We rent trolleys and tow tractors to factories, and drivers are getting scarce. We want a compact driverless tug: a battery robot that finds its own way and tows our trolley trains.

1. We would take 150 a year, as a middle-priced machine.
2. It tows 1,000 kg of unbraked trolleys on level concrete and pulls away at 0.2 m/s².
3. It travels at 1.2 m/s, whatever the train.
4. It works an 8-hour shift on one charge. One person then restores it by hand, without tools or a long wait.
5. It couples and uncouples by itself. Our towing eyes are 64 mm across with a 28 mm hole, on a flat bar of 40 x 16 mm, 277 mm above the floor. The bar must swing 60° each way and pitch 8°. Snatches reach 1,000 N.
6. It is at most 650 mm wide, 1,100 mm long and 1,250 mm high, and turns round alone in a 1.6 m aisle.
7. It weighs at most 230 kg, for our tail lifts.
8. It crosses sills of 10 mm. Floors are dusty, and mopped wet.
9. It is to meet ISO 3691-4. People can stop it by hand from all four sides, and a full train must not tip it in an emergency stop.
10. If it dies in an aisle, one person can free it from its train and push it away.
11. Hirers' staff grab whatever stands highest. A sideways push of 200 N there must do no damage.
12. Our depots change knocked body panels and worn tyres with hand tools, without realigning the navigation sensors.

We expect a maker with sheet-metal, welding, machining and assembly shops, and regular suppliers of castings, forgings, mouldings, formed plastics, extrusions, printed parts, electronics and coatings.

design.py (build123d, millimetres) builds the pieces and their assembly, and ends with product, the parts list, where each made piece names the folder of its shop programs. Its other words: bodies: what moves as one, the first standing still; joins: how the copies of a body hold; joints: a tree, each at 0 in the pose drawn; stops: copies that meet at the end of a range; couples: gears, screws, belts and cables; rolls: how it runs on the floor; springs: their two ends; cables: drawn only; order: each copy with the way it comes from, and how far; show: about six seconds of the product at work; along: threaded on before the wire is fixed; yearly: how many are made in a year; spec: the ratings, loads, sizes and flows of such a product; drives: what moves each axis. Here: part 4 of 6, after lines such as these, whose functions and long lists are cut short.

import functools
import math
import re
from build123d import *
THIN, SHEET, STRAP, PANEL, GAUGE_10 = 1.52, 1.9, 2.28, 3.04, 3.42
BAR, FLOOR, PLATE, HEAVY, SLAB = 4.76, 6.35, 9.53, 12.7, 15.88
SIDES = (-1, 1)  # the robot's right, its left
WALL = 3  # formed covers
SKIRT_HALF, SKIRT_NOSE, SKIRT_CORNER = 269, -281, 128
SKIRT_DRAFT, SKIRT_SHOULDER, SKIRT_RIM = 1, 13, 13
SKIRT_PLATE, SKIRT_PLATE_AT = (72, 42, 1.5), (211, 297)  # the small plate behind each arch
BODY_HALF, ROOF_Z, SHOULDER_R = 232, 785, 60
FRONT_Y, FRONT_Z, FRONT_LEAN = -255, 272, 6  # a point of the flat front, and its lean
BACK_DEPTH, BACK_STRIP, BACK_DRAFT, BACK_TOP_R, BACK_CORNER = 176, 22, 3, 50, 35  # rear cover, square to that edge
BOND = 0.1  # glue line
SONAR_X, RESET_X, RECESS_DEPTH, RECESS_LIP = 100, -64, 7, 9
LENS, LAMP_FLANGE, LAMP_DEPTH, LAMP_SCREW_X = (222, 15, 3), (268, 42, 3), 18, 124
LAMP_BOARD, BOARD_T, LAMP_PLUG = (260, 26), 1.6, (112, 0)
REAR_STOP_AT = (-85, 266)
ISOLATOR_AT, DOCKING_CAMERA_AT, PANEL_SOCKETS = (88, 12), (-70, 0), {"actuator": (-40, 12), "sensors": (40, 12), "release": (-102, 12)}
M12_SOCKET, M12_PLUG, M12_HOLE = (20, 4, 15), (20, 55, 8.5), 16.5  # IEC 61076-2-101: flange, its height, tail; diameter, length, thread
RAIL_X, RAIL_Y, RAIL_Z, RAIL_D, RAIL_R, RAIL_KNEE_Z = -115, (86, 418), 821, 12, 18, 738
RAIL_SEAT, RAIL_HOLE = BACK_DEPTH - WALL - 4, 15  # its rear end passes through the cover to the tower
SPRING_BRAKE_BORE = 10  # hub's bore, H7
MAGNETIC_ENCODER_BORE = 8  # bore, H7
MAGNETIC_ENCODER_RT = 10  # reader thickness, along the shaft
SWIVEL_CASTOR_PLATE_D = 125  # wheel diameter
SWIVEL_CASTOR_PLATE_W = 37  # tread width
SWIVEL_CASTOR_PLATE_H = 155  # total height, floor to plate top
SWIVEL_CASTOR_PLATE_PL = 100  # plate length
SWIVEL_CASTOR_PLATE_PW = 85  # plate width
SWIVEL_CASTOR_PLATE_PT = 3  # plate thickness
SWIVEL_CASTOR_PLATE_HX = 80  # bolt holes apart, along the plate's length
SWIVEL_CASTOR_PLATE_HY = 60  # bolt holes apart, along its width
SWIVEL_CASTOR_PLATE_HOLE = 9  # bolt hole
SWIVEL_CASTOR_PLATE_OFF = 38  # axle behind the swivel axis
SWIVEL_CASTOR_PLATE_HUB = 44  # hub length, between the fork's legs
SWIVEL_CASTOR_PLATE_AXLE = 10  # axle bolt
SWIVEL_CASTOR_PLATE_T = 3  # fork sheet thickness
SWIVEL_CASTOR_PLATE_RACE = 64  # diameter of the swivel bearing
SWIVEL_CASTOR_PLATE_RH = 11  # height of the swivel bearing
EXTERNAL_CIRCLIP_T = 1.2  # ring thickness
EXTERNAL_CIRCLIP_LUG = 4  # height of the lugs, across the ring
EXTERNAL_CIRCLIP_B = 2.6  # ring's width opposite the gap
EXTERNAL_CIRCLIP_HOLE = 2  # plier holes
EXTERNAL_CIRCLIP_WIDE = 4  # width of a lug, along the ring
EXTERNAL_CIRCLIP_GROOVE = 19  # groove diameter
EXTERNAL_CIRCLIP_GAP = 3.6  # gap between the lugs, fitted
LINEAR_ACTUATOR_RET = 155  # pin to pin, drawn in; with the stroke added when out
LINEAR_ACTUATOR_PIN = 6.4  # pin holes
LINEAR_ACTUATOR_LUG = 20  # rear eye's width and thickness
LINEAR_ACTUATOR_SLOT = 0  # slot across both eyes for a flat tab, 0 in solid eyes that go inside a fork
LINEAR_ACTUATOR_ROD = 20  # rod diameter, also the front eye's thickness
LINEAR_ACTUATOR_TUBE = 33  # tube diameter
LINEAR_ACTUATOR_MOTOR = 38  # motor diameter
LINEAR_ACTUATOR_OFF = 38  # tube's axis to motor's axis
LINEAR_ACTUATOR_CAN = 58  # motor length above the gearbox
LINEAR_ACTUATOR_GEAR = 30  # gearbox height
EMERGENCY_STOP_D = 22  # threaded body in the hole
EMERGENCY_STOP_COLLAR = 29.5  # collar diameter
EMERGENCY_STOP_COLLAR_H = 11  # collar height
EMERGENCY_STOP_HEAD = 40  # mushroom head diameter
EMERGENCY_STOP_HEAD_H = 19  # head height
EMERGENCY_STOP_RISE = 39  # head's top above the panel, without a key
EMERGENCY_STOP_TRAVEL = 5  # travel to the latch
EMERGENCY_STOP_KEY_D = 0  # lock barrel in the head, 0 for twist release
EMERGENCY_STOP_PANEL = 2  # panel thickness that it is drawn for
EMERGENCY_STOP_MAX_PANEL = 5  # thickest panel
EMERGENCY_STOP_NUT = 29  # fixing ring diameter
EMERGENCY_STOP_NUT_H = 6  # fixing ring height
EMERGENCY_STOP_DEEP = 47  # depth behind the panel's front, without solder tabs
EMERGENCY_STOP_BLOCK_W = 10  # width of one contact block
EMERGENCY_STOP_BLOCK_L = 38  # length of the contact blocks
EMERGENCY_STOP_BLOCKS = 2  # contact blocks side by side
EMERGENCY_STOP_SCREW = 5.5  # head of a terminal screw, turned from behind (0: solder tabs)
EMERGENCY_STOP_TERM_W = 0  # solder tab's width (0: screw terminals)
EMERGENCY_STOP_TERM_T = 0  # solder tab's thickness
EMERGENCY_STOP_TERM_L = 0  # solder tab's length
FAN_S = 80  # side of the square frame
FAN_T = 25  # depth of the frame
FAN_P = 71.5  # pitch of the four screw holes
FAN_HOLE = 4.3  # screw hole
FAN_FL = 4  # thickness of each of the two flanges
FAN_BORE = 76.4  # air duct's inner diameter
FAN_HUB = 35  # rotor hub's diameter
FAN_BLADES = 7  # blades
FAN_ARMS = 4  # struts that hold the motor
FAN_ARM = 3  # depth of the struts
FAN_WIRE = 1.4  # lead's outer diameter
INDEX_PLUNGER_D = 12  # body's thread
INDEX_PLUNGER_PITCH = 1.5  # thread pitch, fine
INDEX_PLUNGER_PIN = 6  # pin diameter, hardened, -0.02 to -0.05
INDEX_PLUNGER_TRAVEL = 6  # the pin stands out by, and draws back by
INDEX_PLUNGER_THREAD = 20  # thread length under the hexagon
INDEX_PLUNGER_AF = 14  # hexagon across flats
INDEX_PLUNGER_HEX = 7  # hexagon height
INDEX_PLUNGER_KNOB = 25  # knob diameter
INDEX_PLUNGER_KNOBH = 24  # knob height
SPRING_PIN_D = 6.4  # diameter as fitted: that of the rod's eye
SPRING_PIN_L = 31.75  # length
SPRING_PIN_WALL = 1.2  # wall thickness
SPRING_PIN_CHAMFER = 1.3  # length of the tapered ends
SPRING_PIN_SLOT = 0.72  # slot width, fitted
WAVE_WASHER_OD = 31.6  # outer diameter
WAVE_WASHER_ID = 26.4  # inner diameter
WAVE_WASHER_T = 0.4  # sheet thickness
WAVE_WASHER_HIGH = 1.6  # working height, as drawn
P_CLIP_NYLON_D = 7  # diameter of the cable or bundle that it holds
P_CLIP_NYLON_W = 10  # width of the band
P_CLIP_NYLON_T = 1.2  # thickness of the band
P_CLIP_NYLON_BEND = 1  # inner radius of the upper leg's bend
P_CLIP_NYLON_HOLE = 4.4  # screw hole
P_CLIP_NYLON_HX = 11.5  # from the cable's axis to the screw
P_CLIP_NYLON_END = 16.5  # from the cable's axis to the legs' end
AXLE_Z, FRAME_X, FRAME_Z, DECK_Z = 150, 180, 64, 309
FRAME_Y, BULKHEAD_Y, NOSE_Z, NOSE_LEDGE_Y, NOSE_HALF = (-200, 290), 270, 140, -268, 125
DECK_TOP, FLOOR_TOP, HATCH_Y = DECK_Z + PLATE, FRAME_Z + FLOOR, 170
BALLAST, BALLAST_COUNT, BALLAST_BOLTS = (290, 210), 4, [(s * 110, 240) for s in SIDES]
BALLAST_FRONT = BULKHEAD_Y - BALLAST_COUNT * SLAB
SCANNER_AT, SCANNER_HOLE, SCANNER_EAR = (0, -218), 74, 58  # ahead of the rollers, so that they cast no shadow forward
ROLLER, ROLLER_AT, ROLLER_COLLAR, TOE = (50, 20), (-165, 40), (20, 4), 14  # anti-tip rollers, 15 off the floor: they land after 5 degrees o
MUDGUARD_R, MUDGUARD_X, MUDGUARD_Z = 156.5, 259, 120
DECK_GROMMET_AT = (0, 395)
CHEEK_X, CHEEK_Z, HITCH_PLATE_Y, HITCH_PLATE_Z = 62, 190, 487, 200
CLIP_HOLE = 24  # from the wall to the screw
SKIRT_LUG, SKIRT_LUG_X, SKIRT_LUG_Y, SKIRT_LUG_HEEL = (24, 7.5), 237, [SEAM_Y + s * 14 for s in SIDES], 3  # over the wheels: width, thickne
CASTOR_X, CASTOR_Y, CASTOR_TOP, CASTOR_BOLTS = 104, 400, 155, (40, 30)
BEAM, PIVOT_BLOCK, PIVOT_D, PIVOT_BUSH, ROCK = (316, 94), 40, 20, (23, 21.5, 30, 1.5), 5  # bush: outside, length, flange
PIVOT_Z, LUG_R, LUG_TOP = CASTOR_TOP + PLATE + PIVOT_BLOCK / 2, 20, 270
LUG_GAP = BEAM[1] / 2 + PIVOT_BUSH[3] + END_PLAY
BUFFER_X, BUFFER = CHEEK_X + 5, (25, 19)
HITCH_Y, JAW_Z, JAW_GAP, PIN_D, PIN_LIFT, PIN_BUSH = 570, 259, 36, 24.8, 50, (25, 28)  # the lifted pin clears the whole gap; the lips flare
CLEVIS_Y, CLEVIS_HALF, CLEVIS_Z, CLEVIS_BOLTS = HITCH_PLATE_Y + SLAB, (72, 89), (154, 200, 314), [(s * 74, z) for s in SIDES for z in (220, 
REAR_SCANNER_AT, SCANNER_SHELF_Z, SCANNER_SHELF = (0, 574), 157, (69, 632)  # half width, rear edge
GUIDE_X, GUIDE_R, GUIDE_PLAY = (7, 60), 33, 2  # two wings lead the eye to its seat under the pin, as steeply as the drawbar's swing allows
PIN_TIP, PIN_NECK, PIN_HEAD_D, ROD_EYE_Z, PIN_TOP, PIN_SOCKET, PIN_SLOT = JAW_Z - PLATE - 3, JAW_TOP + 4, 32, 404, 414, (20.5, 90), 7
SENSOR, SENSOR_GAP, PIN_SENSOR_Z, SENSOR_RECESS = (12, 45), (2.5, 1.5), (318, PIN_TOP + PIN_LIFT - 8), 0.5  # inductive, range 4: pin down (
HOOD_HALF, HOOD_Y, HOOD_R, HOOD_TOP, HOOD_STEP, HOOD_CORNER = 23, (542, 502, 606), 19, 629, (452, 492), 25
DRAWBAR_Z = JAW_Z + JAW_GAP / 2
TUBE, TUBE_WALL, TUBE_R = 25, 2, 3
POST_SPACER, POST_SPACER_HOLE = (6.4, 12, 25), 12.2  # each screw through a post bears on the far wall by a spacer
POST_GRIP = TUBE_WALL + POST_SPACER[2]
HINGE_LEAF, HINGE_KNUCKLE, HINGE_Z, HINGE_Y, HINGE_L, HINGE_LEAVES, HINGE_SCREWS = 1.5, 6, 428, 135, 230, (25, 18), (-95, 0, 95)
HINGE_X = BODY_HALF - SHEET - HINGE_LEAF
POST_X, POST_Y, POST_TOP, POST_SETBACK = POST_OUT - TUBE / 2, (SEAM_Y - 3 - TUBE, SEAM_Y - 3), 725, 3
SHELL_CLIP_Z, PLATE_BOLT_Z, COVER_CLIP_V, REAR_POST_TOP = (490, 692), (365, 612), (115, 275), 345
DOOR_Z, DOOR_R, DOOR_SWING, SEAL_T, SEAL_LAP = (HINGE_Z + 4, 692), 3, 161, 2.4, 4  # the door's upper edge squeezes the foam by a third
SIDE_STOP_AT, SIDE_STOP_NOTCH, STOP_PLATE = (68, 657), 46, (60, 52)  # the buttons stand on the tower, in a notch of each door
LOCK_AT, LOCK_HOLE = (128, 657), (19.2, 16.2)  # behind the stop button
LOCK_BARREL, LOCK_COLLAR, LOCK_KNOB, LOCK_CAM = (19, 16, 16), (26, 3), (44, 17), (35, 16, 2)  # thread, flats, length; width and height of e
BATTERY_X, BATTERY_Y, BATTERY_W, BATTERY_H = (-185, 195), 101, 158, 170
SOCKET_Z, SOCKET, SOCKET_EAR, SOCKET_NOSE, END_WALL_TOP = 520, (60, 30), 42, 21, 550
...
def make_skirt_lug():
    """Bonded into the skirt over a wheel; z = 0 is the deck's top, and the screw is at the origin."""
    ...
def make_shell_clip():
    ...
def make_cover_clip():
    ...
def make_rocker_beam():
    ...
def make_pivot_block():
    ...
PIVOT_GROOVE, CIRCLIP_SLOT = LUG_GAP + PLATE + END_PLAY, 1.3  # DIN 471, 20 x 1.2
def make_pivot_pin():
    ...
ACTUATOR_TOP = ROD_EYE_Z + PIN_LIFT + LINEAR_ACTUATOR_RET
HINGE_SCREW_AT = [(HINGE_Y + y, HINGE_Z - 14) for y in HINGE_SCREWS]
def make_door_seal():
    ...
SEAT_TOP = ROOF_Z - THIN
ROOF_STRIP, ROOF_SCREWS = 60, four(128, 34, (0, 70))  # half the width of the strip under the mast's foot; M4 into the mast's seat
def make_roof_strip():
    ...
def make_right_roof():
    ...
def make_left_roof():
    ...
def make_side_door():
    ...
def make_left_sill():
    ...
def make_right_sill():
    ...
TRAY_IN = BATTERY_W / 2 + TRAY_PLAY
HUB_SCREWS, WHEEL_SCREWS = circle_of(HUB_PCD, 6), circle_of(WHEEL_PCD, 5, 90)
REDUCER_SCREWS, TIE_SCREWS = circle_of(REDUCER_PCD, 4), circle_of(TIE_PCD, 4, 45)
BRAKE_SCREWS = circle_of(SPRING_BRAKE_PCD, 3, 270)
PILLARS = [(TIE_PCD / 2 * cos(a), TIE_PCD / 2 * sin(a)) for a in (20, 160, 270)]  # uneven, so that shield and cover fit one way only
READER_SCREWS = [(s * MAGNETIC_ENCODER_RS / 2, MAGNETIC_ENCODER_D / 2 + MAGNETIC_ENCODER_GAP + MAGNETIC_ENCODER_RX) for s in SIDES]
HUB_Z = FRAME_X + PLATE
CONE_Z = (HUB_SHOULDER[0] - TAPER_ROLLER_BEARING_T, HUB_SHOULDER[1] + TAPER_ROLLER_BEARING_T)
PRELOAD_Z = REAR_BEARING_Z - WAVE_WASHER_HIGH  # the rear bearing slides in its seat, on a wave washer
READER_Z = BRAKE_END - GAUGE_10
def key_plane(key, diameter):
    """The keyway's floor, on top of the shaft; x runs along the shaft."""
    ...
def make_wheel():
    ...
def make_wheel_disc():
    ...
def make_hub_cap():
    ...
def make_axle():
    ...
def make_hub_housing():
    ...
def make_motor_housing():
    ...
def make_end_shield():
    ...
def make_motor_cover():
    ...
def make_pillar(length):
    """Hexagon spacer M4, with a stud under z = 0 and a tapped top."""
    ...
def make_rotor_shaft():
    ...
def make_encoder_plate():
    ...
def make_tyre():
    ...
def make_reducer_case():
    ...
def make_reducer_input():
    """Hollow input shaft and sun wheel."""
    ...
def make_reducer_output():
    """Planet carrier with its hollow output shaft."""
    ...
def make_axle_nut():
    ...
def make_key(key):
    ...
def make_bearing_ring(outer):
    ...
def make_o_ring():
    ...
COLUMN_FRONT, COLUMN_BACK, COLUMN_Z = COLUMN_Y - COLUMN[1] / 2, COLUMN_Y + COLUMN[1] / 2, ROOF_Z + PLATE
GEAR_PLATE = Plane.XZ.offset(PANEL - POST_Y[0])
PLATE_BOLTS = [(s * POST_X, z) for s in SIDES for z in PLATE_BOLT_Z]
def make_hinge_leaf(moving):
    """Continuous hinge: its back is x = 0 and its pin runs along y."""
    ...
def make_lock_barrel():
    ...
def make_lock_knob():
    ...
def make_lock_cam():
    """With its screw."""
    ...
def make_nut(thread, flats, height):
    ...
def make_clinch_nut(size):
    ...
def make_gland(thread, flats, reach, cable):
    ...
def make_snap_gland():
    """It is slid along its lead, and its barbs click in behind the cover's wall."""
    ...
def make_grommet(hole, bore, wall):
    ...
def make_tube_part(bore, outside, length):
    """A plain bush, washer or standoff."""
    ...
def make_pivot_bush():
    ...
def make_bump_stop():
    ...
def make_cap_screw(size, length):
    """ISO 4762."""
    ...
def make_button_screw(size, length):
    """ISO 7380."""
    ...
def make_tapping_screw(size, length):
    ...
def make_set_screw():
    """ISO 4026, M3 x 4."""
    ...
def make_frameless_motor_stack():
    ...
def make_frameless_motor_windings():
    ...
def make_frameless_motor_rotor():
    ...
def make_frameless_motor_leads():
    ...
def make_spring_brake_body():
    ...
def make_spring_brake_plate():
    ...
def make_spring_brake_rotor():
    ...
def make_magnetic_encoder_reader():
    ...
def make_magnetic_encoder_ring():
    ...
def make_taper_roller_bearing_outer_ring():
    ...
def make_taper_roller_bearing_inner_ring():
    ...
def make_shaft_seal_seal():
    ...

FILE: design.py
@functools.cache
def make_swivel_castor_plate_plate():
    with BuildPart() as plate:
        with Locations((0, 0, -SWIVEL_CASTOR_PLATE_PT / 2)):
            Box(SWIVEL_CASTOR_PLATE_PL, SWIVEL_CASTOR_PLATE_PW, SWIVEL_CASTOR_PLATE_PT)
        fillet(plate.edges().filter_by(Axis.Z), 2.5 * SWIVEL_CASTOR_PLATE_PT)
        with GridLocations(SWIVEL_CASTOR_PLATE_HX, SWIVEL_CASTOR_PLATE_HY, 2, 2):
            Hole(SWIVEL_CASTOR_PLATE_HOLE / 2)
        with Locations((0, 0, -SWIVEL_CASTOR_PLATE_PT)):  # upper ball race
            Cone(0.36 * SWIVEL_CASTOR_PLATE_RACE, 0.46 * SWIVEL_CASTOR_PLATE_RACE, 0.45 * SWIVEL_CASTOR_PLATE_RH, rotation=(180, 0, 0), align=(Align.CENTER, Align.CENTER, Align.MIN))
        floor = SWIVEL_CASTOR_PLATE_PT + SWIVEL_CASTOR_PLATE_RH + SWIVEL_CASTOR_PLATE_T
        with Locations((0, 0, -floor / 2 - 0.2)):  # king pin, riveted under the fork
            Cylinder(SWIVEL_CASTOR_PLATE_AXLE / 2 + 1, floor + 0.4 - SWIVEL_CASTOR_PLATE_PT)
        with Locations((0, 0, -floor - 0.2)):
            Cone(0.8 * SWIVEL_CASTOR_PLATE_AXLE + 1, 0.6 * SWIVEL_CASTOR_PLATE_AXLE, 0.3 * SWIVEL_CASTOR_PLATE_AXLE, rotation=(180, 0, 0), align=(Align.CENTER, Align.CENTER, Align.MIN))
        Cylinder(0.8 * SWIVEL_CASTOR_PLATE_AXLE, SWIVEL_CASTOR_PLATE_PT, mode=Mode.SUBTRACT)  # the pin's head lies sunk in the plate
    return plate.part


@functools.cache
def make_swivel_castor_plate_fork():
    top, axle = -SWIVEL_CASTOR_PLATE_PT - SWIVEL_CASTOR_PLATE_RH, SWIVEL_CASTOR_PLATE_D / 2 - SWIVEL_CASTOR_PLATE_H
    with BuildPart() as fork:
        with BuildSketch(Plane.YZ):  # bent sheet: a crown and two legs
            with Locations((0, top - SWIVEL_CASTOR_PLATE_H)):
                RectangleRounded(SWIVEL_CASTOR_PLATE_HUB + 2 * SWIVEL_CASTOR_PLATE_T, 2 * SWIVEL_CASTOR_PLATE_H, 2.5 * SWIVEL_CASTOR_PLATE_T)
                RectangleRounded(SWIVEL_CASTOR_PLATE_HUB, 2 * SWIVEL_CASTOR_PLATE_H - 2 * SWIVEL_CASTOR_PLATE_T, 1.5 * SWIVEL_CASTOR_PLATE_T, mode=Mode.SUBTRACT)
        extrude(amount=2 * SWIVEL_CASTOR_PLATE_D, both=True)
        with BuildSketch(Plane.XZ):  # outline from the side
            with Locations((-SWIVEL_CASTOR_PLATE_OFF, axle)):
                Circle(1.3 * SWIVEL_CASTOR_PLATE_AXLE)
            with Locations((0, top - SWIVEL_CASTOR_PLATE_RH / 2)):
                Rectangle(SWIVEL_CASTOR_PLATE_RACE, SWIVEL_CASTOR_PLATE_RH)
            make_hull()
        extrude(amount=SWIVEL_CASTOR_PLATE_D, both=True, mode=Mode.INTERSECT)
        with Locations((0, 0, top)):  # lower ball race
            Cone(SWIVEL_CASTOR_PLATE_RACE / 2, 0.46 * SWIVEL_CASTOR_PLATE_RACE, 0.5 * SWIVEL_CASTOR_PLATE_RH, align=(Align.CENTER, Align.CENTER, Align.MIN))
        with Locations((0, 0, top)):
            Cylinder(SWIVEL_CASTOR_PLATE_AXLE / 2 + 1.1, 3 * SWIVEL_CASTOR_PLATE_RH, mode=Mode.SUBTRACT)
        with Locations(Location((-SWIVEL_CASTOR_PLATE_OFF, 0, axle), (90, 0, 0))):
            Cylinder(SWIVEL_CASTOR_PLATE_AXLE / 2, SWIVEL_CASTOR_PLATE_HUB + 2 * SWIVEL_CASTOR_PLATE_T + 1.6 * SWIVEL_CASTOR_PLATE_AXLE)
        for side in (-1, 1):  # bolt head and nut
            with BuildSketch(Plane((-SWIVEL_CASTOR_PLATE_OFF, side * (SWIVEL_CASTOR_PLATE_HUB / 2 + SWIVEL_CASTOR_PLATE_T), axle), (1, 0, 0), (0, side, 0))):
                RegularPolygon(0.8 * SWIVEL_CASTOR_PLATE_AXLE, 6, major_radius=False)
            extrude(amount=0.65 * SWIVEL_CASTOR_PLATE_AXLE)
    return fork.part


@functools.cache
def make_swivel_castor_plate_wheel():
    with BuildPart() as wheel:
        with Locations(Location((-SWIVEL_CASTOR_PLATE_OFF, 0, SWIVEL_CASTOR_PLATE_D / 2 - SWIVEL_CASTOR_PLATE_H), (90, 0, 0))):
            Cylinder(SWIVEL_CASTOR_PLATE_D / 2, SWIVEL_CASTOR_PLATE_W)
        fillet(wheel.edges().filter_by(GeomType.CIRCLE), 0.16 * SWIVEL_CASTOR_PLATE_W)
        for side in (-1, 1):
            with Locations(Location((-SWIVEL_CASTOR_PLATE_OFF, side * SWIVEL_CASTOR_PLATE_W / 2, SWIVEL_CASTOR_PLATE_D / 2 - SWIVEL_CASTOR_PLATE_H), (90, 0, 0))):
                Cylinder(0.38 * SWIVEL_CASTOR_PLATE_D, 0.06 * SWIVEL_CASTOR_PLATE_W, mode=Mode.SUBTRACT)  # the rim lies in from the tread
                Cylinder(0.33 * SWIVEL_CASTOR_PLATE_D, 0.6 * SWIVEL_CASTOR_PLATE_W, mode=Mode.SUBTRACT)
        with Locations(Location((-SWIVEL_CASTOR_PLATE_OFF, 0, SWIVEL_CASTOR_PLATE_D / 2 - SWIVEL_CASTOR_PLATE_H), (90, 0, 0))):
            Cylinder(0.9 * SWIVEL_CASTOR_PLATE_AXLE + 2, SWIVEL_CASTOR_PLATE_HUB - 0.4)
            Cylinder(SWIVEL_CASTOR_PLATE_AXLE / 2 + 0.1, 2 * SWIVEL_CASTOR_PLATE_HUB, mode=Mode.SUBTRACT)
    return wheel.part


@functools.cache
def make_external_circlip_ring():
    inner = EXTERNAL_CIRCLIP_GROOVE / 2  # it sits on the groove's floor
    across = EXTERNAL_CIRCLIP_GAP / 2 + EXTERNAL_CIRCLIP_WIDE / 2  # from the middle to a plier hole
    with BuildPart() as ring:
        with BuildSketch() as flat:
            with Locations((0, 0.2 * EXTERNAL_CIRCLIP_B)):
                Circle(inner + 0.8 * EXTERNAL_CIRCLIP_B)  # off centre: the ring thins towards its lugs
            with Locations((-across, -0.6 * inner), (across, -0.6 * inner)):
                Rectangle(EXTERNAL_CIRCLIP_WIDE, inner + EXTERNAL_CIRCLIP_LUG, align=(Align.CENTER, Align.MAX))
            Circle(inner + EXTERNAL_CIRCLIP_LUG, mode=Mode.INTERSECT)
            Circle(inner, mode=Mode.SUBTRACT)
            Rectangle(EXTERNAL_CIRCLIP_GAP, inner + 2 * EXTERNAL_CIRCLIP_LUG, align=(Align.CENTER, Align.MAX), mode=Mode.SUBTRACT)
            fillet(flat.vertices(), 0.15 * EXTERNAL_CIRCLIP_B)
            down = math.sqrt((inner + EXTERNAL_CIRCLIP_LUG - EXTERNAL_CIRCLIP_HOLE) ** 2 - across**2)
            with Locations((-across, -down), (across, -down)):
                Circle(EXTERNAL_CIRCLIP_HOLE / 2, mode=Mode.SUBTRACT)  # for the pliers
        extrude(amount=EXTERNAL_CIRCLIP_T)
    return ring.part


@functools.cache
def make_linear_actuator_housing():
    low = LINEAR_ACTUATOR_LUG / 2 + 4  # gearbox's underside
    top = LINEAR_ACTUATOR_RET - LINEAR_ACTUATOR_ROD / 2 - LINEAR_ACTUATOR_PIN / 2 - 4
    with BuildPart() as housing:
        with BuildSketch(Plane.XY.offset(low)):
            with Locations((-LINEAR_ACTUATOR_OFF / 2, 0)):
                SlotCenterToCenter(LINEAR_ACTUATOR_OFF, LINEAR_ACTUATOR_MOTOR + 6)
        extrude(amount=LINEAR_ACTUATOR_GEAR)
        fillet(housing.edges().group_by(Axis.Z)[0] + housing.edges().group_by(Axis.Z)[-1], 2.5)
        with BuildSketch(Plane.XY.offset(low + LINEAR_ACTUATOR_GEAR * 0.6)):
            with Locations((-LINEAR_ACTUATOR_OFF / 2, 0)):
                SlotCenterToCenter(LINEAR_ACTUATOR_OFF, LINEAR_ACTUATOR_MOTOR + 7)
                SlotCenterToCenter(LINEAR_ACTUATOR_OFF, LINEAR_ACTUATOR_MOTOR + 5, mode=Mode.SUBTRACT)
        extrude(amount=0.6, mode=Mode.SUBTRACT)  # gearbox joint
        with Locations((0, 0, low / 2 + 1)):
            Box(LINEAR_ACTUATOR_LUG, LINEAR_ACTUATOR_LUG, low + 2)
        with Locations(Location((0, 0, 0), (90, 0, 0))):
            Cylinder(LINEAR_ACTUATOR_LUG / 2, LINEAR_ACTUATOR_LUG)
            Cylinder(LINEAR_ACTUATOR_PIN / 2, 2 * LINEAR_ACTUATOR_LUG, mode=Mode.SUBTRACT)
        if LINEAR_ACTUATOR_SLOT:
            with Locations((0, 0, -2)):
                Box(2 * LINEAR_ACTUATOR_LUG, LINEAR_ACTUATOR_SLOT, LINEAR_ACTUATOR_LUG, mode=Mode.SUBTRACT)
        with Locations((-LINEAR_ACTUATOR_OFF * 0.9, 0, low - 5)):
            Cylinder(5, 12)  # cable gland
            Cylinder(2.5, 30)  # cable, cut short
        with Locations((0, 0, (low + LINEAR_ACTUATOR_GEAR + top) / 2)):
            Cylinder(LINEAR_ACTUATOR_TUBE / 2, top - low - LINEAR_ACTUATOR_GEAR)
        with Locations((0, 0, top - 7)):
            Cylinder(LINEAR_ACTUATOR_TUBE / 2 + 1.5, 14)  # end cap with the wiper
        with Locations((0, 0, low + LINEAR_ACTUATOR_GEAR - 2)):
            Cylinder(LINEAR_ACTUATOR_ROD / 2 + 0.15, LINEAR_ACTUATOR_RET, align=(Align.CENTER, Align.CENTER, Align.MIN), mode=Mode.SUBTRACT)
    return housing.part


@functools.cache
def make_linear_actuator_motor():
    with BuildPart() as motor:
        with Locations((-LINEAR_ACTUATOR_OFF, 0, LINEAR_ACTUATOR_LUG / 2 + 4 + LINEAR_ACTUATOR_GEAR)):
            Cylinder(LINEAR_ACTUATOR_MOTOR / 2 - 2, LINEAR_ACTUATOR_CAN, align=(Align.CENTER, Align.CENTER, Align.MIN))
            fillet(motor.edges().group_by(Axis.Z)[-1], 3)
    return motor.part


@functools.cache
def make_linear_actuator_rod():
    with BuildPart() as rod:
        with Locations((0, 0, LINEAR_ACTUATOR_RET + LINEAR_ACTUATOR_ROD / 2)):
            Cylinder(LINEAR_ACTUATOR_ROD / 2, LINEAR_ACTUATOR_RET + LINEAR_ACTUATOR_ROD / 2 - LINEAR_ACTUATOR_LUG / 2 - 4 - LINEAR_ACTUATOR_GEAR, align=(Align.CENTER, Align.CENTER, Align.MAX))
        chamfer(rod.edges().group_by(Axis.Z)[-1], 2)
        with Locations(Location((0, 0, LINEAR_ACTUATOR_RET), (90, 0, 0))):
            Cylinder(LINEAR_ACTUATOR_PIN / 2, 2 * LINEAR_ACTUATOR_ROD, mode=Mode.SUBTRACT)
        if LINEAR_ACTUATOR_SLOT:
            with Locations((0, 0, LINEAR_ACTUATOR_RET + 2)):
                Box(2 * LINEAR_ACTUATOR_ROD, LINEAR_ACTUATOR_SLOT, LINEAR_ACTUATOR_ROD, mode=Mode.SUBTRACT)
    return rod.part


@functools.cache
def make_emergency_stop_body():
    with BuildPart() as body:
        Cylinder(EMERGENCY_STOP_COLLAR / 2, EMERGENCY_STOP_COLLAR_H, align=(Align.CENTER, Align.CENTER, Align.MIN))
        fillet(body.edges().group_by(Axis.Z)[-1], 1.2)
        Cylinder(EMERGENCY_STOP_D / 2, EMERGENCY_STOP_MAX_PANEL + EMERGENCY_STOP_NUT_H + 2, rotation=(180, 0, 0), align=(Align.CENTER, Align.CENTER, Align.MIN))
        with Locations((0, 0, EMERGENCY_STOP_COLLAR_H)):
            Cylinder(0.41 * EMERGENCY_STOP_D + 0.15, 2 * EMERGENCY_STOP_TRAVEL + 2, mode=Mode.SUBTRACT)  # the head's stem slides here
    return body.part


@functools.cache
def make_emergency_stop_head():
    with BuildPart() as head:
        with Locations((0, 0, EMERGENCY_STOP_RISE - EMERGENCY_STOP_HEAD_H / 2)):
            Cylinder(EMERGENCY_STOP_HEAD / 2, EMERGENCY_STOP_HEAD_H)
        fillet(head.edges().group_by(Axis.Z)[-1], 0.5 * EMERGENCY_STOP_HEAD_H)
        fillet(head.edges().group_by(Axis.Z)[0], 1.5)
        with Locations((0, 0, EMERGENCY_STOP_COLLAR_H - 0.8)):
            Cylinder(0.41 * EMERGENCY_STOP_D, EMERGENCY_STOP_RISE - EMERGENCY_STOP_COLLAR_H - 2, align=(Align.CENTER, Align.CENTER, Align.MIN))
        if EMERGENCY_STOP_KEY_D:
            with Locations((0, 0, EMERGENCY_STOP_RISE - 1)):
                Cylinder(EMERGENCY_STOP_KEY_D / 2, 5, align=(Align.CENTER, Align.CENTER, Align.MIN))
            with Locations((0, 0, EMERGENCY_STOP_RISE + 4)):
                Box(2, 0.55 * EMERGENCY_STOP_KEY_D, 6, mode=Mode.SUBTRACT)  # keyway
        else:
            with BuildSketch(Plane.XY.offset(EMERGENCY_STOP_RISE)):  # arrows that show the way to turn
                for a in (0, 120, 240):
                    SlotArc(CenterArc((0, 0), 0.19 * EMERGENCY_STOP_HEAD, a, 60), 0.035 * EMERGENCY_STOP_HEAD)
                    with Locations(Location((0.19 * EMERGENCY_STOP_HEAD * math.cos(math.radians(a)), 0.19 * EMERGENCY_STOP_HEAD * math.sin(math.radians(a)), 0), (0, 0, a + 30))):
                        RegularPolygon(0.07 * EMERGENCY_STOP_HEAD, 3)
            extrude(amount=-0.7, mode=Mode.SUBTRACT)
    return head.part


@functools.cache
def make_emergency_stop_nut():
    with BuildPart() as nut:
        with Locations((0, 0, -EMERGENCY_STOP_PANEL - EMERGENCY_STOP_NUT_H / 2)):
            Cylinder(EMERGENCY_STOP_NUT / 2, EMERGENCY_STOP_NUT_H)
            with PolarLocations(EMERGENCY_STOP_NUT / 2, 12):
                Cylinder(0.05 * EMERGENCY_STOP_NUT, EMERGENCY_STOP_NUT_H, mode=Mode.SUBTRACT)
            Cylinder(EMERGENCY_STOP_D / 2, EMERGENCY_STOP_NUT_H, mode=Mode.SUBTRACT)
    return nut.part


@functools.cache
def make_emergency_stop_contacts():
    top = -EMERGENCY_STOP_MAX_PANEL - EMERGENCY_STOP_NUT_H - 2
    with BuildPart() as contacts:
        with Locations((0, 0, top - 3)):
            Box(EMERGENCY_STOP_COLLAR, EMERGENCY_STOP_COLLAR, 6)  # coupling on the body's end
        fillet(contacts.edges().filter_by(Axis.Z), 2)
        with Locations((0, 0, (top - 6 - EMERGENCY_STOP_DEEP) / 2)):
            with GridLocations(EMERGENCY_STOP_BLOCK_W, 0, EMERGENCY_STOP_BLOCKS, 1):
                Box(EMERGENCY_STOP_BLOCK_W - 0.3, EMERGENCY_STOP_BLOCK_L, EMERGENCY_STOP_DEEP + top - 6)
        if EMERGENCY_STOP_SCREW:
            with GridLocations(EMERGENCY_STOP_BLOCK_W, EMERGENCY_STOP_BLOCK_L, EMERGENCY_STOP_BLOCKS, 2):
                with Locations((0, 0, 8 - EMERGENCY_STOP_DEEP)):
                    Box(4.5, 12, 4.5, mode=Mode.SUBTRACT)  # the wire goes in at the block's end
            with GridLocations(EMERGENCY_STOP_BLOCK_W, EMERGENCY_STOP_BLOCK_L - 10, EMERGENCY_STOP_BLOCKS, 2):
                with Locations((0, 0, -EMERGENCY_STOP_DEEP)):
                    Cylinder(EMERGENCY_STOP_SCREW / 2 + 0.5, 6, mode=Mode.SUBTRACT)
                with Locations((0, 0, 2.2 - EMERGENCY_STOP_DEEP)):
                    Cylinder(EMERGENCY_STOP_SCREW / 2, 2.4)  # terminal screw, sunk
                with Locations((0, 0, 1 - EMERGENCY_STOP_DEEP)):
                    Box(EMERGENCY_STOP_SCREW, 1, 1.6, mode=Mode.SUBTRACT)
        else:
            with Locations((0, 0, -EMERGENCY_STOP_DEEP - EMERGENCY_STOP_TERM_L / 2)):
                with GridLocations(EMERGENCY_STOP_BLOCK_W, EMERGENCY_STOP_BLOCK_L - 1.6 * EMERGENCY_STOP_TERM_W, EMERGENCY_STOP_BLOCKS, 2):
                    Box(EMERGENCY_STOP_TERM_W, EMERGENCY_STOP_TERM_T, EMERGENCY_STOP_TERM_L)
    return contacts.part

@functools.cache
def make_fan_frame():
    with BuildPart() as frame:
        with BuildSketch(Plane.XY, Plane.XY.offset(FAN_T - FAN_FL)):
            RectangleRounded(FAN_S, FAN_S, (FAN_S - FAN_P) * 0.42)
        extrude(amount=FAN_FL)
        with Locations((0, 0, FAN_T / 2)):
            Cylinder(FAN_S / 2 - 0.2, FAN_T)
            Cylinder(FAN_BORE / 2, FAN_T, mode=Mode.SUBTRACT)
        with Locations((0, 0, FAN_ARM / 2)):
            Cylinder(FAN_HUB / 2, FAN_ARM)  # motor's base, with the circuit board inside
        reach = (FAN_BORE + 1 - FAN_HUB) / 2 + 1
        for k in range(FAN_ARMS):
            with Locations(Location((0, 0, 0), (0, 0, 360 / FAN_ARMS * k - 90)) * Location((FAN_HUB / 2 - 1 + reach / 2, 0, FAN_ARM / 2))):
                Box(reach, 2 * FAN_WIRE + 1.4, FAN_ARM)
        with Locations(*[(x, y, FAN_T / 2) for x in (-FAN_P / 2, FAN_P / 2) for y in (-FAN_P / 2, FAN_P / 2)]):
            Cylinder(FAN_HOLE / 2, FAN_T, mode=Mode.SUBTRACT)
        with Locations((0, -FAN_HUB / 2 + 1 - FAN_S / 2, FAN_WIRE / 2)):
            Box(2 * FAN_WIRE + 0.1, FAN_S, FAN_WIRE + 0.1, mode=Mode.SUBTRACT)  # the leads' channel, out through the flange
    return frame.part


@functools.cache
def make_fan_rotor():
    low, high = FAN_ARM + 0.4, FAN_T - 0.5
    tall, tip = high - low - 0.8, FAN_BORE / 2 - 0.012 * FAN_S - 0.1
    with BuildPart() as blade:
        for r, lean in ((FAN_HUB / 2 - 0.6, 48), (tip + 2, 28)):
            c, s = math.cos(math.radians(lean)), math.sin(math.radians(lean))
            half = tall / s / 2 * 0.94
            with BuildSketch(Plane((r, 0, (low + high) / 2), (0, c, s), (1, 0, 0))):
                with BuildLine():
                    ThreePointArc((-half, 0), (0, half * 0.14 + 0.5 + FAN_S / 150), (half, 0))
                    ThreePointArc((half, 0), (0, half * 0.14), (-half, 0))
                make_face()
        loft()
        with Locations((0, 0, (low + high) / 2)):
            Cylinder(tip, high - low, mode=Mode.INTERSECT)
    with BuildPart() as rotor:
        with Locations((0, 0, (low + high) / 2)):
            Cylinder(FAN_HUB / 2, high - low)
        fillet(rotor.edges().group_by(Axis.Z)[-1], FAN_HUB * 0.04)
        for k in range(FAN_BLADES):
            add(blade.part.rotate(Axis.Z, 360 / FAN_BLADES * k))
    return rotor.part


@functools.cache
def make_index_plunger_body():
    with BuildPart() as body:
        Cylinder(INDEX_PLUNGER_D / 2, INDEX_PLUNGER_THREAD, align=(Align.CENTER, Align.CENTER, Align.MAX))
        chamfer(body.edges().group_by(Axis.Z)[0], 0.6 * INDEX_PLUNGER_PITCH)
        with BuildSketch():
            RegularPolygon(INDEX_PLUNGER_AF / 2, 6, major_radius=False)
        extrude(amount=INDEX_PLUNGER_HEX)
        Cylinder(INDEX_PLUNGER_PIN / 2 + 0.03, 4 * INDEX_PLUNGER_THREAD, mode=Mode.SUBTRACT)
    return body.part


@functools.cache
def make_index_plunger_plunger():
    low, r = INDEX_PLUNGER_HEX + 0.3, INDEX_PLUNGER_KNOB / 2  # the knob's underside
    with BuildPart() as plunger:
        with Locations((0, 0, -INDEX_PLUNGER_THREAD - INDEX_PLUNGER_TRAVEL)):
            Cylinder(INDEX_PLUNGER_PIN / 2, INDEX_PLUNGER_THREAD + INDEX_PLUNGER_TRAVEL + low + 1, align=(Align.CENTER, Align.CENTER, Align.MIN))
        chamfer(plunger.edges().group_by(Axis.Z)[0], 0.08 * INDEX_PLUNGER_PIN)
        with BuildSketch(Plane.XZ):
            with BuildLine():
                neck = Spline((0.62 * r, low), (0.94 * r, low + 0.55 * INDEX_PLUNGER_KNOBH), tangents=((-0.1, 1), (1, 0.9)))
                rim = ThreePointArc(neck @ 1, (r, low + 0.65 * INDEX_PLUNGER_KNOBH), (0.93 * r, low + 0.76 * INDEX_PLUNGER_KNOBH))
                crown = Spline(rim @ 1, (0, low + INDEX_PLUNGER_KNOBH), tangents=((-0.6, 0.5), (-1, 0)))
                Polyline(crown @ 1, (0, low), neck @ 0)
            make_face()
        revolve(axis=Axis.Z)
    return plunger.part


@functools.cache
def make_spring_pin_pin():
    with BuildPart() as pin:
        with Locations((0, 0, -SPRING_PIN_L / 2)):
            Cylinder(SPRING_PIN_D / 2, SPRING_PIN_L)
            chamfer(pin.edges().filter_by(GeomType.CIRCLE), SPRING_PIN_CHAMFER, 0.5 * SPRING_PIN_WALL)
            Cylinder(SPRING_PIN_D / 2 - SPRING_PIN_WALL, SPRING_PIN_L, mode=Mode.SUBTRACT)
        with Locations((0, -SPRING_PIN_D / 2, -SPRING_PIN_L / 2)):
            Box(SPRING_PIN_SLOT, SPRING_PIN_D, SPRING_PIN_L, mode=Mode.SUBTRACT)
    return pin.part


def wave_washer_helper(radius):
    turns = [math.radians(10 * i) for i in range(36)]
    wave = (WAVE_WASHER_HIGH - WAVE_WASHER_T) / 2
    return Edge.make_spline([(radius * math.cos(a), radius * math.sin(a), wave + wave * math.cos(3 * a)) for a in turns], periodic=True)


@functools.cache
def make_wave_washer_washer():
    with BuildPart() as washer:
        sheet = Face.make_surface_from_curves(wave_washer_helper(WAVE_WASHER_ID / 2), wave_washer_helper(WAVE_WASHER_OD / 2))  # the waved underside
        extrude(sheet, amount=WAVE_WASHER_T, dir=(0, 0, 1))
    return washer.part


@functools.cache
def make_p_clip_nylon_band():
    r, b = P_CLIP_NYLON_D / 2 + P_CLIP_NYLON_T / 2, P_CLIP_NYLON_BEND + P_CLIP_NYLON_T / 2  # to the middle of the band: the loop, the upper leg's bend
    zl, zu = r + P_CLIP_NYLON_T / 2, 1.5 * P_CLIP_NYLON_T + 0.2
    fall = math.asin((zl - zu - b) / (r + b))
    xb = (r + b) * math.cos(fall)
    deg = math.degrees(fall)
    with BuildPart() as band:
        with BuildLine(Plane.XZ) as path:
            Line((P_CLIP_NYLON_END, P_CLIP_NYLON_T / 2), (0, P_CLIP_NYLON_T / 2))
            CenterArc((0, zl), r, -90, -270 - deg)
            CenterArc((xb, zu + b), b, 180 - deg, 90 + deg)
            Line((xb, zu), (P_CLIP_NYLON_END, zu))
        with BuildSketch(Plane(origin=(P_CLIP_NYLON_END, 0, P_CLIP_NYLON_T / 2), x_dir=(0, 1, 0), z_dir=(-1, 0, 0))):
            Rectangle(P_CLIP_NYLON_W, P_CLIP_NYLON_T)
        sweep(path=path.line)
        with Locations((P_CLIP_NYLON_HX, 0)):
            Cylinder(P_CLIP_NYLON_HOLE / 2, 10, mode=Mode.SUBTRACT)
        fillet(band.edges().filter_by(Axis.Z).group_by(Axis.X)[-1], 0.4 * P_CLIP_NYLON_W)  # the legs' rounded ends
    return band.part


def flipped(z):
    return Location((0, 0, z), (180, 0, 0))


def on_drives(*places):
    """The same places on the right drive, then on the left."""
    return [Plane((0, 0, AXLE_Z), x_dir=(0, s, 0), z_dir=(s, 0, 0)).location * at for s in SIDES for at in places or [Location()]]


def on_sides(inner, thickness):
    return [along(-inner - thickness), along(inner)]


def on_plate(points, lift=0):
    return [GEAR_PLATE.location * Pos(x, z, lift) for x, z in points]


def on_back(at, lift=0):
    return BACK.location * Pos(*at, BACK_DEPTH + lift)


def on_service(at, lift=0):
    return SERVICE_FACE.location * Pos(*at, lift)


def on_recess(x, lift=0):
    return front_plane(FRONT_Z).location * Pos(x, 0, lift - RECESS_DEPTH)


def behind(places, depth):
    return [at * flipped(-depth) for at in places]


HERE = Location()
LOCK_RAIL_X = BODY_HALF - LOCK_BARREL[2] - 0.2
DOOR_LOCKS = [Plane((s * BODY_HALF, *LOCK_AT), x_dir=(0, 0, 1), z_dir=(s, 0, 0)).location for s in SIDES]
DOOR_HINGES = [Location((s * HINGE_X, HINGE_Y, HINGE_Z), (0, 0, 90 - 90 * s)) for s in SIDES]
SKIRT_CLIPS = [
    *[Plane((x, y - CLIP_HOLE, NOSE_Z + STRAP), x_dir=(0, -1, 0), z_dir=(0, 0, -1)).location for x, y in NOSE_CLIPS],
    *[Plane((x + s * CLIP_HOLE, y, DECK_TOP + STRAP), x_dir=(s, 0, 0), z_dir=(0, 0, -1)).location for s, (x, y) in zip(SIDES, SIDE_CLIPS)],
]
SKIRT_LUGS = [Location((x, y, DECK_TOP), (0, 0, 180 * (x < 0))) for x, y in LUG_SCREWS]
SKIRT_SEATS = [*[clip * Pos(-CLIP_HOLE, 0) * flipped(0) for clip in SKIRT_CLIPS], *[lug * Pos(0, 0, SKIRT_LUG[1]) for lug in SKIRT_LUGS]]  # of the screws' washers
LEAD_SEATS = [Pos(*p, DECK_TOP + 2 * P_CLIP_NYLON_T + 0.2) for p in LEAD_SCREWS]
RAIL_LUG_FACE = on_back((RAIL_KNEE.X, RAIL_KNEE.Y), RAIL_SEAT - PLATE - BACK_DEPTH)
SHELL_CLIPS = [Plane((s * SHELL_WALL_X, POST_Y[0] - PANEL, z), x_dir=(s, 0, 0), z_dir=(0, -1, 0)).location for s in SIDES for z in SHELL_CLIP_Z]
COVER_CLIPS = [Plane(BACK.from_local_coords((-s * COVER_WALL_X, v, COVER_SEAT)), x_dir=(s, 0, 0), z_dir=BACK.z_dir).location for s in SIDES for v in COVER_CLIP_V]
CLIP_NUTS = [clip * Pos(POST_X - wall, 0, STRAP) for clips, wall in ((SHELL_CLIPS, SHELL_WALL_X), (COVER_CLIPS, COVER_WALL_X)) for clip in clips]
SHELL_SEATS = behind(on_plate([(s * POST_X, z) for s in SIDES for z in SHELL_CLIP_Z]), PANEL + POST_GRIP)  # of the screws' heads
COVER_SEATS, PLATE_SEATS = behind(CLIP_NUTS[4:], STRAP + POST_GRIP), behind(on_plate(PLATE_BOLTS), PANEL + POST_GRIP)
FRONT_POSTS = [Pos(s * POST_X, sum(POST_Y) / 2) for s in SIDES]
REAR_POSTS = [Plane(BACK.from_local_coords((-s * POST_X, 0, POST_SETBACK + TUBE / 2)), x_dir=(1, 0, 0), z_dir=BACK.y_dir).location for s in SIDES]
PIVOT = facing((0, CASTOR_Y, PIVOT_Z), (0, 1, 0))
CASTORS = [Pos(s * CASTOR_X, CASTOR_Y, CASTOR_TOP) for s in SIDES]
ACTUATOR = Plane((0, HITCH_Y, ACTUATOR_TOP), x_dir=(0, 1, 0), z_dir=(0, 0, -1)).location
LATCH_Y = BATTERY_Y + TRAY_IN + SHEET + PLATE
LATCH = facing((LATCH_X, LATCH_Y + LATCH_NUT, LATCH_Z), (0, 1, 0))
BATTERY_SOCKET = Plane((BATTERY_X[0] - FLOOR, BATTERY_Y, SOCKET_Z), x_dir=(0, 1, 0), z_dir=(-1, 0, 0)).location
STEREO_CAMERA = across(COLUMN_FRONT) * Pos(0, STEREO_Z)
POD, DOME, ROOF_CAMERA = [plane.location for plane in front_holes()]
SIDE_STOPS = [Plane((s * (LOCK_RAIL_X + HEAVY), *SIDE_STOP_AT), x_dir=(0, 0, 1), z_dir=(s, 0, 0)).location for s in SIDES]
STOPS, SONARS = [on_recess(0), on_back(REAR_STOP_AT), *SIDE_STOPS], [on_recess(s * SONAR_X) for s in SIDES]
STOP_NAMES, STOP_WALLS = ("front stop", "rear stop", "right stop", "left stop"), (WALL, WALL, PANEL, PANEL)
SKIRT_PLATES = [Plane((s * (SKIRT_HALF + WALL - skirt_wall(SKIRT_PLATE_AT[1])), *SKIRT_PLATE_AT), x_dir=(0, 1, 0), z_dir=(s * cos(SKIRT_DRAFT), 0, sin(SKIRT_DRAFT))).location for s in SIDES]
ROLLERS = [facing((s * HUB_Z, *ROLLER_AT), (s, 0, 0)) for s in SIDES]
PIN_SENSORS = [facing((-PIN_HEAD_D / 2 - gap, HITCH_Y, z), (-1, 0, 0)) for gap, z in zip(SENSOR_GAP, PIN_SENSOR_Z)]
EYE_SENSOR = facing((0, HITCH_Y - GUIDE_R - SENSOR_RECESS, DRAWBAR_Z), (0, -1, 0))
SENSOR_NUTS = [*[facing((x, HITCH_Y, z), (s, 0, 0)) for s, x in zip(SIDES, (-HOOD_HALF - STRAP, -HOOD_HALF)) for z in PIN_SENSOR_Z], facing((0, CLEVIS_Y, DRAWBAR_Z), (0, -1, 0))]
SOCKET_SEATS = [on_service(at) for at in PANEL_SOCKETS.values()]
HITCH_PLUGS = [seat * Pos(0, 0, M12_SOCKET[1]) for seat in SOCKET_SEATS[:2]]
SHELL_PLUG = on_plate([DOCK_AT], 2 * DOCK[2])[0] * Rot(0, 180, 0)
PLUG_EARS = [SHELL_PLUG * Pos(s * DOCK_EAR, 0) for s in SIDES]
SCANNERS = [Pos(*SCANNER_AT, FLOOR_TOP), Pos(*REAR_SCANNER_AT, SCANNER_SHELF_Z + FLOOR)]


if __name__ == "__main__":
    assembly = Compound(children=[
        # Skin
        HERE * make_front_shell(),  # Front shell-1
        BACK.location * make_rear_cover(),  # Rear cover-1
        HERE * make_front_skirt(),  # Front skirt-1
        HERE * make_rear_skirt(),  # Rear skirt-1
        *[at * make_skirt_plate() for at in SKIRT_PLATES],  # Skirt plate
        FACE.location * make_bezel(),  # Bezel-1
        FACE.offset(BOND).location * make_face_panel(),  # Face panel-1
        front_plane(FRONT_Z).location * make_recess_insert(),  # Recess insert-1
        BROW.location * make_lamp_housing(),  # Lamp housing-1
        BROW.offset(-LENS[2]).location * make_lamp_lens(),  # Lamp lens-1
        BROW.offset(-LAMP_DEPTH - BOARD_T).location * make_lamp_board(),  # Lamp board-1
        *[at * make_tapping_screw(2.9, 9.5) for at in [BROW.location * Pos(s * LAMP_SCREW_X, 0) * flipped(-LAMP_DEPTH - BOARD_T) for s in SIDES]],  # Lamp screw
        HERE * make_roof_strip(),  # Roof strip-1
        HERE * make_right_roof(),  # Right roof-1
        HERE * make_left_roof(),  # Left roof-1
        *[at * make_button_screw(4, 8) for at in [Pos(*p, ROOF_Z) for p in ROOF_SCREWS]],  # Roof screw
        HERE * make_roof_rail(),  # Roof rail-1
        HERE * make_right_sill(),  # Right sill-1
        HERE * make_left_sill(),  # Left sill-1
        *[at * make_side_door() for at in on_sides(BODY_HALF - SHEET, SHEET)],  # Side door
        *[at * make_door_seal() for at in on_sides(LOCK_RAIL_X + HEAVY, SEAL_T)],  # Door seal
        *[at * make_hinge_leaf(False) for at in DOOR_HINGES],  # Hinge fixed leaf
        *[at * make_hinge_leaf(True) for at in DOOR_HINGES],  # Hinge moving leaf
        *[at * make_button_screw(4, 8) for at in [facing((s * (HINGE_X + HINGE_LEAF), y, z), (s, 0, 0)) for s in SIDES for y, z in HINGE_SCREW_AT]],  # Hinge screw
        *[at * make_lock_barrel() for at in DOOR_LOCKS],  # Lock barrel
        *[at * make_lock_knob() for at in DOOR_LOCKS],  # Lock knob
        *[at * make_lock_cam() for at in DOOR_LOCKS],  # Lock cam
        *[at * make_nut(19, 22, 3) for at in behind(DOOR_LOCKS, SHEET)],  # Lock nut
        *[at * make_skirt_clip() for at in SKIRT_CLIPS],  # Skirt clip
        *[at * make_shell_clip() for at in SHELL_CLIPS],  # Shell clip
        *[at * make_cover_clip() for at in COVER_CLIPS],  # Cover clip
        *[at * make_skirt_lug() for at in SKIRT_LUGS],  # Skirt lug
        *[at * make_tube_part(6.4, 12, 1.6) for at in SKIRT_SEATS],  # Skirt washer
        *[at * make_button_screw(6, 10) for at in [seat * Pos(0, 0, 1.6) for seat in SKIRT_SEATS[:4]]],  # Skirt screw
        *[at * make_button_screw(6, 16) for at in [seat * Pos(0, 0, 1.6) for seat in SKIRT_SEATS[4:]]],  # Lug screw
        *[at * make_clinch_nut(6) for at in [*CLIP_NUTS, *on_plate(PLATE_BOLTS)]],  # Clinch nut
        *[at * make_tube_part(*POST_SPACER) for at in behind([*PLATE_SEATS, *COVER_SEATS, *SHELL_SEATS], 0)],  # Post spacer
        *[at * make_button_screw(6, 40) for at in SHELL_SEATS],  # Shell screw
        *[at * make_button_screw(6, 35) for at in COVER_SEATS],  # Cover screw
        Pos(RAIL_X, RAIL_Y[0]) * flipped(SEAT_TOP - BAR) * make_cap_screw(6, 16),  # Rail screw-1
        RAIL_LUG_FACE * flipped(-1.6) * make_cap_screw(6, 20),  # Rail end screw-1
        RAIL_LUG_FACE * flipped(0) * make_tube_part(6.4, 12, 1.6),  # Rail washer-1
        # Base frame
        Pos(0, 0, FRAME_Z) * make_floor_plate(),  # Floor plate-1
        *[at * make_drive_plate() for at in on_sides(FRAME_X, PLATE)],  # Drive plate
        HERE * make_nose_plate(),  # Nose plate-1
        across(BULKHEAD_Y + SLAB) * make_bulkhead(),  # Bulkhead-1
        Pos(0, 0, DECK_Z) * make_deck(),  # Deck-1
        *[at * make_tail_cheek() for at in on_sides(CHEEK_X, SLAB)],  # Tail cheek
        *[at * make_rocker_lug() for at in (across(CASTOR_Y - LUG_GAP), across(CASTOR_Y + LUG_GAP + PLATE))],  # Rocker lug
        across(CLEVIS_Y) * make_hitch_plate(),  # Hitch plate-1
        *[at * make_mudguard() for at in on_sides(HUB_Z, MUDGUARD_X - HUB_Z)],  # Mudguard
        HERE * make_scanner_guard(),  # Scanner guard-1
        HERE * make_service_panel(),  # Service panel-1
        *[at * make_roller_stud() for at in ROLLERS],  # Roller stud
        *[at * make_roller_wheel() for at in ROLLERS],  # Anti-tip roller
        Pos(*DECK_GROMMET_AT, DECK_TOP) * make_grommet(*GROMMET, PLATE),  # Deck grommet-1
        *[at * make_ballast_plate() for at in [across(BULKHEAD_Y - k * SLAB) for k in range(BALLAST_COUNT)]],  # Ballast plate
        *[at * make_tube_part(10.5, 20, 2) for at in [across(BALLAST_FRONT) * Pos(*p) for p in BALLAST_BOLTS]],  # Ballast washer
        *[at * make_cap_screw(10, 80) for at in [across(BALLAST_FRONT - 2) * Pos(*p) for p in BALLAST_BOLTS]],  # Ballast bolt
        # Wheel drives
        *[at * make_tyre() for at in on_drives()],  # Tyre
        *[at * make_wheel() for at in on_drives()],  # Wheel
        *[at * make_wheel_disc() for at in on_drives()],  # Wheel disc
        *[at * make_hub_cap() for at in on_drives()],  # Hub cap
        *[at * make_tube_part(*CAP_WASHER) for at in on_drives(Pos(0, 0, CAP_SEAT_Z))],  # Cap lock washer
        *[at * make_cap_screw(8, 20) for at in on_drives(Pos(0, 0, CAP_SEAT_Z + CAP_WASHER[2]))],  # Cap screw
        *[at * make_cap_screw(10, 16) for at in on_drives(*[Pos(*p, WHEEL_SEAT_Z) for p in WHEEL_SCREWS])],  # Wheel screw
        *[at * make_axle() for at in on_drives()],  # Axle
        *[at * make_key(STUB_KEY) for at in on_drives(key_plane(STUB_KEY, STUB[0]).location)],  # Axle key
        *[at * make_axle_nut() for at in on_drives(Pos(0, 0, CONE_Z[0] - NUT_H))],  # Axle nut
        *[at * make_hub_housing() for at in on_drives()],  # Hub housing
        *[at * make_cap_screw(8, 20) for at in on_drives(*[Pos(*p, HUB_Z + HUB_FLANGE[1]) for p in HUB_SCREWS])],  # Hub screw
        *[at * make_taper_roller_bearing_outer_ring() for at in on_drives(Pos(0, 0, HUB_SHOULDER[1]), flipped(HUB_SHOULDER[0]))],  # Hub bearing cup
        *[at * make_taper_roller_bearing_inner_ring() for at in on_drives(Pos(0, 0, HUB_SHOULDER[1]), flipped(HUB_SHOULDER[0]))],  # Hub bearing cone
        *[at * make_shaft_seal_seal() for at in on_drives(flipped(HUB_NOSE[1]))],  # Hub seal
        *[at * make_reducer_case() for at in on_drives()],  # Reducer case
        *[at * make_reducer_input() for at in on_drives()],  # Reducer input
        *[at * make_reducer_output() for at in on_drives()],  # Reducer output
        *[at * make_cap_screw(6, 50) for at in on_drives(*[Pos(*p) * flipped(REDUCER_Z[0] + 7) for p in REDUCER_SCREWS])],  # Reducer screw
        *[at * make_motor_housing() for at in on_drives()],  # Motor housing
        *[at * make_frameless_motor_stack() for at in on_drives(flipped(STATOR_Z))],  # Stator stack
        *[at * make_frameless_motor_windings() for at in on_drives(flipped(STATOR_Z))],  # Stator windings
        *[at * make_frameless_motor_leads() for at in on_drives(flipped(STATOR_Z) * Rot(0, 0, -90))],  # Hall board
        *[at * make_frameless_motor_rotor() for at in on_drives(flipped(STATOR_Z))],  # Motor rotor
        *[at * make_rotor_shaft() for at in on_drives()],  # Rotor shaft
        *[at * make_key(PINION_KEY) for at in on_drives(key_plane(PINION_KEY, PINION_D).location)],  # Pinion key
        *[at * make_key(BRAKE_KEY) for at in on_drives(key_plane(BRAKE_KEY, SPRING_BRAKE_BORE).location)],  # Brake key
        *[at * make_bearing_ring(True) for at in on_drives(Pos(0, 0, MOTOR_WALL_Z), Pos(0, 0, REAR_BEARING_Z))],  # Motor bearing outer ring
        *[at * make_bearing_ring(False) for at in on_drives(Pos(0, 0, MOTOR_WALL_Z), Pos(0, 0, REAR_BEARING_Z))],  # Motor bearing inner ring
        *[at * make_wave_washer_washer() for at in on_drives(Pos(0, 0, PRELOAD_Z))],  # Preload washer
        *[at * make_end_shield() for at in on_drives()],  # End shield
        *[at * make_o_ring() for at in on_drives(Pos(0, 0, MOTOR_END - 0.6))],  # Motor O ring
        *[at * make_pillar(SHIELD_Z - COVER_Z[1]) for at in on_drives(*[Pos(*p) * flipped(SHIELD_Z) for p in PILLARS])],  # Cover pillar
        *[at * make_spring_brake_body() for at in on_drives(flipped(SHIELD_Z))],  # Brake body
        *[at * make_spring_brake_plate() for at in on_drives(flipped(SHIELD_Z))],  # Brake armature
        *[at * make_spring_brake_rotor() for at in on_drives(flipped(SHIELD_Z) * Rot(0, 0, 180))],  # Brake disc
        *[at * make_cap_screw(4, 45) for at in on_drives(*[Pos(*p) * flipped(READER_Z) for p in BRAKE_SCREWS])],  # Brake screw
        *[at * make_encoder_plate() for at in on_drives(Pos(0, 0, READER_Z))],  # Encoder plate
        *[at * make_magnetic_encoder_reader() for at in on_drives(flipped(READER_Z) * Rot(0, 0, -90))],  # Encoder reader
        *[at * make_magnetic_encoder_ring() for at in on_drives(flipped(READER_Z))],  # Encoder ring
        *[at * make_set_screw() for at in on_drives(*[flipped(READER_Z) * facing((*p, 14), (*p, 0)) for p in circle_of(MAGNETIC_ENCODER_BORE + 8, 4)[:2]])],  # Encoder set screw
        *[at * make_cap_screw(3, 10) for at in on_drives(*[Pos(*p) * flipped(READER_Z - MAGNETIC_ENCODER_RT + 3.2) for p in READER_SCREWS])],  # Reader screw
        *[at * make_motor_cover() for at in on_drives()],  # Motor cover
        *[at * make_button_screw(4, 10) for at in on_drives(*[Pos(*p) * flipped(COVER_Z[0]) for p in PILLARS])],  # Pillar screw
        *[at * make_cap_screw(5, 70) for at in on_drives(*[Pos(*p) * flipped(SHIELD_Z) for p in TIE_SCREWS])],  # Tie screw
        *[at * make_gland(16, 20, 8, 8) for at in on_drives(facing((0, POWER_GLAND[1], POWER_GLAND[0]), (0, 1, 0)))],  # Power gland
        *[at * make_snap_gland() for at in on_drives(*[facing((0, GLAND_FLAT, z), (0, 1, 0)) for z in COVER_GLANDS])],  # Signal gland
        # Castor rocker
        Pos(0, CASTOR_Y, CASTOR_TOP) * make_rocker_beam(),  # Rocker beam-1
        PIVOT * make_pivot_block(),  # Pivot block-1
        *[at * make_pivot_bush() for at in (PIVOT * Pos(0, 0, BEAM[1] / 2), PIVOT * flipped(-BEAM[1] / 2))],  # Pivot bush
        PIVOT * make_pivot_pin(),  # Pivot pin-1
        *[at * make_external_circlip_ring() for at in (PIVOT * Pos(0, 0, PIVOT_GROOVE + 0.05), PIVOT * flipped(-PIVOT_GROOVE - 0.05))],  # Pivot circlip
        *[at * make_bump_stop() for at in [Pos(s * BUFFER_X, CASTOR_Y, CASTOR_TOP + PLATE) for s in SIDES]],  # Bump stop
        *[at * make_swivel_castor_plate_plate() for at in CASTORS],  # Castor plate
        *[at * make_swivel_castor_plate_fork() for at in [at * Rot(0, 0, -90) for at in CASTORS]],  # Castor fork
        *[at * make_swivel_castor_plate_wheel() for at in [at * Rot(0, 0, -90) for at in CASTORS]],  # Castor wheel
